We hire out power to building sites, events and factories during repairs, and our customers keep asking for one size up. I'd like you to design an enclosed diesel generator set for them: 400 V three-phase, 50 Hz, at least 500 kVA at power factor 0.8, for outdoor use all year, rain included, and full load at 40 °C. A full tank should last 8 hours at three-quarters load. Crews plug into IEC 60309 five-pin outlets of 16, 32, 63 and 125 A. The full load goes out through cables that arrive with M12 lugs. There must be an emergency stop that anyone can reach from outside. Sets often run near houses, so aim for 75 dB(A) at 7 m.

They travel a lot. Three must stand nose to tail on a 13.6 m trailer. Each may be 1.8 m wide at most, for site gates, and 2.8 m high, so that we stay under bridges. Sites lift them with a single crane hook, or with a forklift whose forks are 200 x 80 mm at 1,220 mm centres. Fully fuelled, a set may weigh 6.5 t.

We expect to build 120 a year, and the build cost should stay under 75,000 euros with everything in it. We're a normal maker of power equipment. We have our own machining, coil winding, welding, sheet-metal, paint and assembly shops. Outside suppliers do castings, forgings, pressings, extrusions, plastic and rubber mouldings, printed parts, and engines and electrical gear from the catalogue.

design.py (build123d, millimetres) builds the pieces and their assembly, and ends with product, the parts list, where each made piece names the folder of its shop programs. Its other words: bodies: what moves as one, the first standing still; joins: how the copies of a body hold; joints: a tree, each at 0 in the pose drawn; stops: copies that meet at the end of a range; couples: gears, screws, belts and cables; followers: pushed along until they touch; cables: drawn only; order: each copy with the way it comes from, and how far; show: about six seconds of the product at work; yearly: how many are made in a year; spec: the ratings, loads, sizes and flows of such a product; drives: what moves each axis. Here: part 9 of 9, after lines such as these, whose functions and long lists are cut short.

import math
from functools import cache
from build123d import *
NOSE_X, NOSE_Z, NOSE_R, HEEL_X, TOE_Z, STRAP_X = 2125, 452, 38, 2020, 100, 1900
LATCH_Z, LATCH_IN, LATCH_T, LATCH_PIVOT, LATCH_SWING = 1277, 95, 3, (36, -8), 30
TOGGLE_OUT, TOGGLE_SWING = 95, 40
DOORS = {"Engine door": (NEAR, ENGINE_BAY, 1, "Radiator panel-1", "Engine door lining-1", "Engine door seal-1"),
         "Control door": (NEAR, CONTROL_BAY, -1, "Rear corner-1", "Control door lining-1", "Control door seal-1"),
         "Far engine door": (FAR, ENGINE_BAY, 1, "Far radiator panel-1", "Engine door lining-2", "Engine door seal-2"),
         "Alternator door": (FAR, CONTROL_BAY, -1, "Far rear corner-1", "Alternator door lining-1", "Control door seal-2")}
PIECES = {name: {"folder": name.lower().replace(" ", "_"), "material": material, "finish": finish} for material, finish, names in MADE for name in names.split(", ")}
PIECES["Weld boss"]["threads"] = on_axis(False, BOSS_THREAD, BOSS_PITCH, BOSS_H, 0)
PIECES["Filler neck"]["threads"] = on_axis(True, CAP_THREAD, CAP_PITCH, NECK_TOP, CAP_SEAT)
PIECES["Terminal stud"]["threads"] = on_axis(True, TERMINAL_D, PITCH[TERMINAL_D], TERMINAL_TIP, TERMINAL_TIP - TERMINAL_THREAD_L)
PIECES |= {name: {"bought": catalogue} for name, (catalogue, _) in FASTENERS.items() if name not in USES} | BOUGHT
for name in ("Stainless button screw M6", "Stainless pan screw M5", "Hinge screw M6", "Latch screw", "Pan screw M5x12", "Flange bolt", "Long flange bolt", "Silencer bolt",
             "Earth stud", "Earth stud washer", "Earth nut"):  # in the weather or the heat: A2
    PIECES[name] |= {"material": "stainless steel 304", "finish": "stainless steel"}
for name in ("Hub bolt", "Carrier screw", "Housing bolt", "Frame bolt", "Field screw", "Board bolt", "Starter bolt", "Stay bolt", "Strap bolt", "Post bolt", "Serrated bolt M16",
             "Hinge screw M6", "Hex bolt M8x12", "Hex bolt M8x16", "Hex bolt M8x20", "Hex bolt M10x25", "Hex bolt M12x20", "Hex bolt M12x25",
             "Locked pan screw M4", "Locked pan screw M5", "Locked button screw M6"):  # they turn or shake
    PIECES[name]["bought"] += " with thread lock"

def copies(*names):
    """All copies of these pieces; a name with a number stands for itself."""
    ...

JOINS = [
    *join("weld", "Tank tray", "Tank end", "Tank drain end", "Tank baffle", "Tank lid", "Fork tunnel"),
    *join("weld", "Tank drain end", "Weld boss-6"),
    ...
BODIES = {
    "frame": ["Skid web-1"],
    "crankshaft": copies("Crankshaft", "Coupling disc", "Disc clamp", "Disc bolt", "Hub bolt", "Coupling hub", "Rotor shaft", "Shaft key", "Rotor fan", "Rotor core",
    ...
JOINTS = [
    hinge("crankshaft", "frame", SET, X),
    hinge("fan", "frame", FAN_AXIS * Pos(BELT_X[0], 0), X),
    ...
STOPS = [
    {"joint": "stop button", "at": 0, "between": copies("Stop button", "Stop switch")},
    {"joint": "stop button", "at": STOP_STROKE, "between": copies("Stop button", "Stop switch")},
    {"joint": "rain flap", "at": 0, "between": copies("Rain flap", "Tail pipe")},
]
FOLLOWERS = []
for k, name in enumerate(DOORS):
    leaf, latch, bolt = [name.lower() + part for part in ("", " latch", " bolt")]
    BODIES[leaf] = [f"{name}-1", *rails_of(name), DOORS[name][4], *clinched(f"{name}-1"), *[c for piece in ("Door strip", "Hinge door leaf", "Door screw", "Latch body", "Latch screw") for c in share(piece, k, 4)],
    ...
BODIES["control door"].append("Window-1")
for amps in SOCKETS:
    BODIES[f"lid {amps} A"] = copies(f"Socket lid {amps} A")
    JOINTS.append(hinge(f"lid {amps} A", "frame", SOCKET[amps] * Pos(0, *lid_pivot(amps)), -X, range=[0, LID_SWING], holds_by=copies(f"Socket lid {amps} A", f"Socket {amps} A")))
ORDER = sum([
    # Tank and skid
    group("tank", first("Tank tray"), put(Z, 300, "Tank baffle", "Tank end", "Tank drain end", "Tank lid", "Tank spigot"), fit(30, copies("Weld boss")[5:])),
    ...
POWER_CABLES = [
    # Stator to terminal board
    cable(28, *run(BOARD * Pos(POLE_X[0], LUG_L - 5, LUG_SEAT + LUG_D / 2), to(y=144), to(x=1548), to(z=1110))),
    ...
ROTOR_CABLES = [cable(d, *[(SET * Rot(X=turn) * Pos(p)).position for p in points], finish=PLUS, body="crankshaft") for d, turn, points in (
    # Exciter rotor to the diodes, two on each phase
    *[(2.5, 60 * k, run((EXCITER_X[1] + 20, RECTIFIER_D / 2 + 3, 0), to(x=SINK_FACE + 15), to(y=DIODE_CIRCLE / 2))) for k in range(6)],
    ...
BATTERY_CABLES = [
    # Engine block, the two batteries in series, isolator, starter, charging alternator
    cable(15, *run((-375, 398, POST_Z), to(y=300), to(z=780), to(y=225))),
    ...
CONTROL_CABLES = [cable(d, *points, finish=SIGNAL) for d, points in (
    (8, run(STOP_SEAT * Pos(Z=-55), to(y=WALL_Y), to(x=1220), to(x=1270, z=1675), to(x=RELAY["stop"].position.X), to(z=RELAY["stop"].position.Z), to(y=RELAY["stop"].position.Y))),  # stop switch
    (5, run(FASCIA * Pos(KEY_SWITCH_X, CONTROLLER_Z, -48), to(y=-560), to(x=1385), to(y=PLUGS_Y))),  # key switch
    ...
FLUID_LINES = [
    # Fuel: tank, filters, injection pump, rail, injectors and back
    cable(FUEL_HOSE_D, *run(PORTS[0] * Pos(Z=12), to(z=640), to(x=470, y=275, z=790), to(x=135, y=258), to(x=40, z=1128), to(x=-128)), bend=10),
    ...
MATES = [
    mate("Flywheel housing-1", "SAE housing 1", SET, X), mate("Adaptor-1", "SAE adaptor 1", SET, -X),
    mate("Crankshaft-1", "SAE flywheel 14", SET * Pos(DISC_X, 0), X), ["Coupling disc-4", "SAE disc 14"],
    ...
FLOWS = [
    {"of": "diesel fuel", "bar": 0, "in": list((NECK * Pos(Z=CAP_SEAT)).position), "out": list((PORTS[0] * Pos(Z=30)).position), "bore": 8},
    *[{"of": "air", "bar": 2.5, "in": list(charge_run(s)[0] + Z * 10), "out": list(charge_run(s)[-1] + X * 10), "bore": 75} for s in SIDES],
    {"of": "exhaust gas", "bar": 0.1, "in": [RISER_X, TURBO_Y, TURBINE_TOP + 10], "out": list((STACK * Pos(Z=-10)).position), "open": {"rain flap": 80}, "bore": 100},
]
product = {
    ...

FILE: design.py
    "pieces": PIECES,
    "bodies": BODIES,
    "joins": JOINS,
    "joints": JOINTS,
    "stops": STOPS,
    "followers": FOLLOWERS,
    "couples": [{"follows": "fan", "drive": "crankshaft", "between": copies("Fan hub", "Crankshaft"), "belt": "Fan belt-1"},
                {"follows": "charging pulley", "drive": "crankshaft", "between": copies("Charging pulley", "Crankshaft"), "belt": "Fan belt-1"}],
    # 470 kW at 1500 rpm
    "drives": [{"joint": "crankshaft", "by": copies("Engine block", "Crankshaft"), "rated": 2990, "peak": 3290, "speed": 9000, "brake": False}],
    # Supplies
    # - Stator, 400/231 V 50 Hz 794 A: 4 x 400 mm2 to the terminal board, four braids through the boot to the feed bars, and through the transformers and the 800 A breaker
    #   to the load bars. From these, so that the breaker and the transformers see the sockets' load too: 4 x 35 mm2 to the 125 A breaker, and 4 x 25 mm2 to the 63 A breaker,
    #   whose comb feeds the 32 and 16 A breakers; then 5 x 2.5, 6, 16 and 35 mm2 through glands to the sockets in their box.
    # - Regulator, fed from L1 and L2: 100 V 4 A by 2 x 1.5 mm2 to the exciter field; the diodes give the hot poles 104 V 70 A along the shaft's groove.
    # - Batteries, 24 V 110 Ah: 70 mm2 through the isolator to the starter (450 A), back by the block; 10 mm2 through the starter relay to its solenoid (60 A);
    #   25 mm2 from the charging alternator (28 V 90 A);
    #   2 x 4 mm2 through the 30 A fuse and the 10 A breaker to terminal strip, controller, relay board and engine control unit.
    # - Site mains, 230 V 16 A, by the inlet and its breaker to the terminal strip: 3 x 1.5 mm2 each to the battery charger (24 V 5 A) and the coolant heater (2 kW).
    # - Earth: a 32 x 8 link from the neutral bar to the earth bar, and 240 mm2 from this and from the alternator's frame to the stud in the skid;
    #   each socket and the mains inlet have a core to a bolt of their own on that bar; serrated bolts bond the canopy's panels, and a 6 mm2 strap each door;
    #   one stud bonds the sockets' well and box, with 16 mm2 to the 125 A socket's earth core, and serrated screws bond the box's cover.
    # Controller
    # - In: stop switch (by the relay board), key switch, cover interlock, three current transformers and voltage sensing, each by a cable of its own. The sensors of speed,
    #   oil pressure, coolant heat, coolant level and fuel level each have a cable to the engine control unit, which fires the injectors and reports by the engine harness.
    # - Out, through the relay board: run and crank (the starter relay's coil) by the engine harness, and the breaker's shunt trip. The stop switch drops all relays, which also trips the breaker.
    #   The cover interlock is a shutdown input: when the breaker cover is lifted, it trips the breaker, stops the engine and bars a start.
    "cables": POWER_CABLES + ROTOR_CABLES + BATTERY_CABLES + CONTROL_CABLES + FLUID_LINES,
    "order": ORDER,
    "show": [
        {"move": {f"{name.lower()} latch": LATCH_SWING for name in DOORS}, "seconds": 0.4},
        {"move": {name.lower(): 120 for name in DOORS}, "seconds": 1.3},
        {"move": {"battery key": 90, **{f"{name.lower()} latch": 0 for name in DOORS}}, "seconds": 0.3},
        {"move": {"crankshaft": 360, "rain flap": 70}, "seconds": 1},
        {"move": {"crankshaft": 720, "breaker toggle": TOGGLE_SWING}, "seconds": 0.6, "steady": True},
        {"move": {"crankshaft": 1440, "lid 125 A": 90}, "seconds": 1.2, "steady": True},
        {"move": {"crankshaft": 2160}, "seconds": 1.2, "steady": True},
    ],
    "spec": {"size": [2 * NOSE_X, None, 2450], "grams": 4700000, "volts": 400, "amps": 794, "hz": 50, "ka": 7, "watts_lost": 24000, "ip": "IP23", "rpm": 1500,
             "hot": {"Block heater-1": 80, "Engine block-1": 95}, "mates": MATES, "flows": FLOWS,
             # Lifted with fuel, oil and coolant it weighs 5,700 kg; a fitter climbs the ladder and stands on the roof.
             "loads": [{"on": "Lifting eye-1", "newtons": 56000, "way": [0, 0, 1]}, {"on": "Ladder tread-3", "newtons": 1500, "way": [0, 0, -1]},
                       {"on": "Roof grille-1", "newtons": 1500, "way": [0, 0, -1]}, {"joint": "crankshaft", "newton_metres": 2990}]},
}
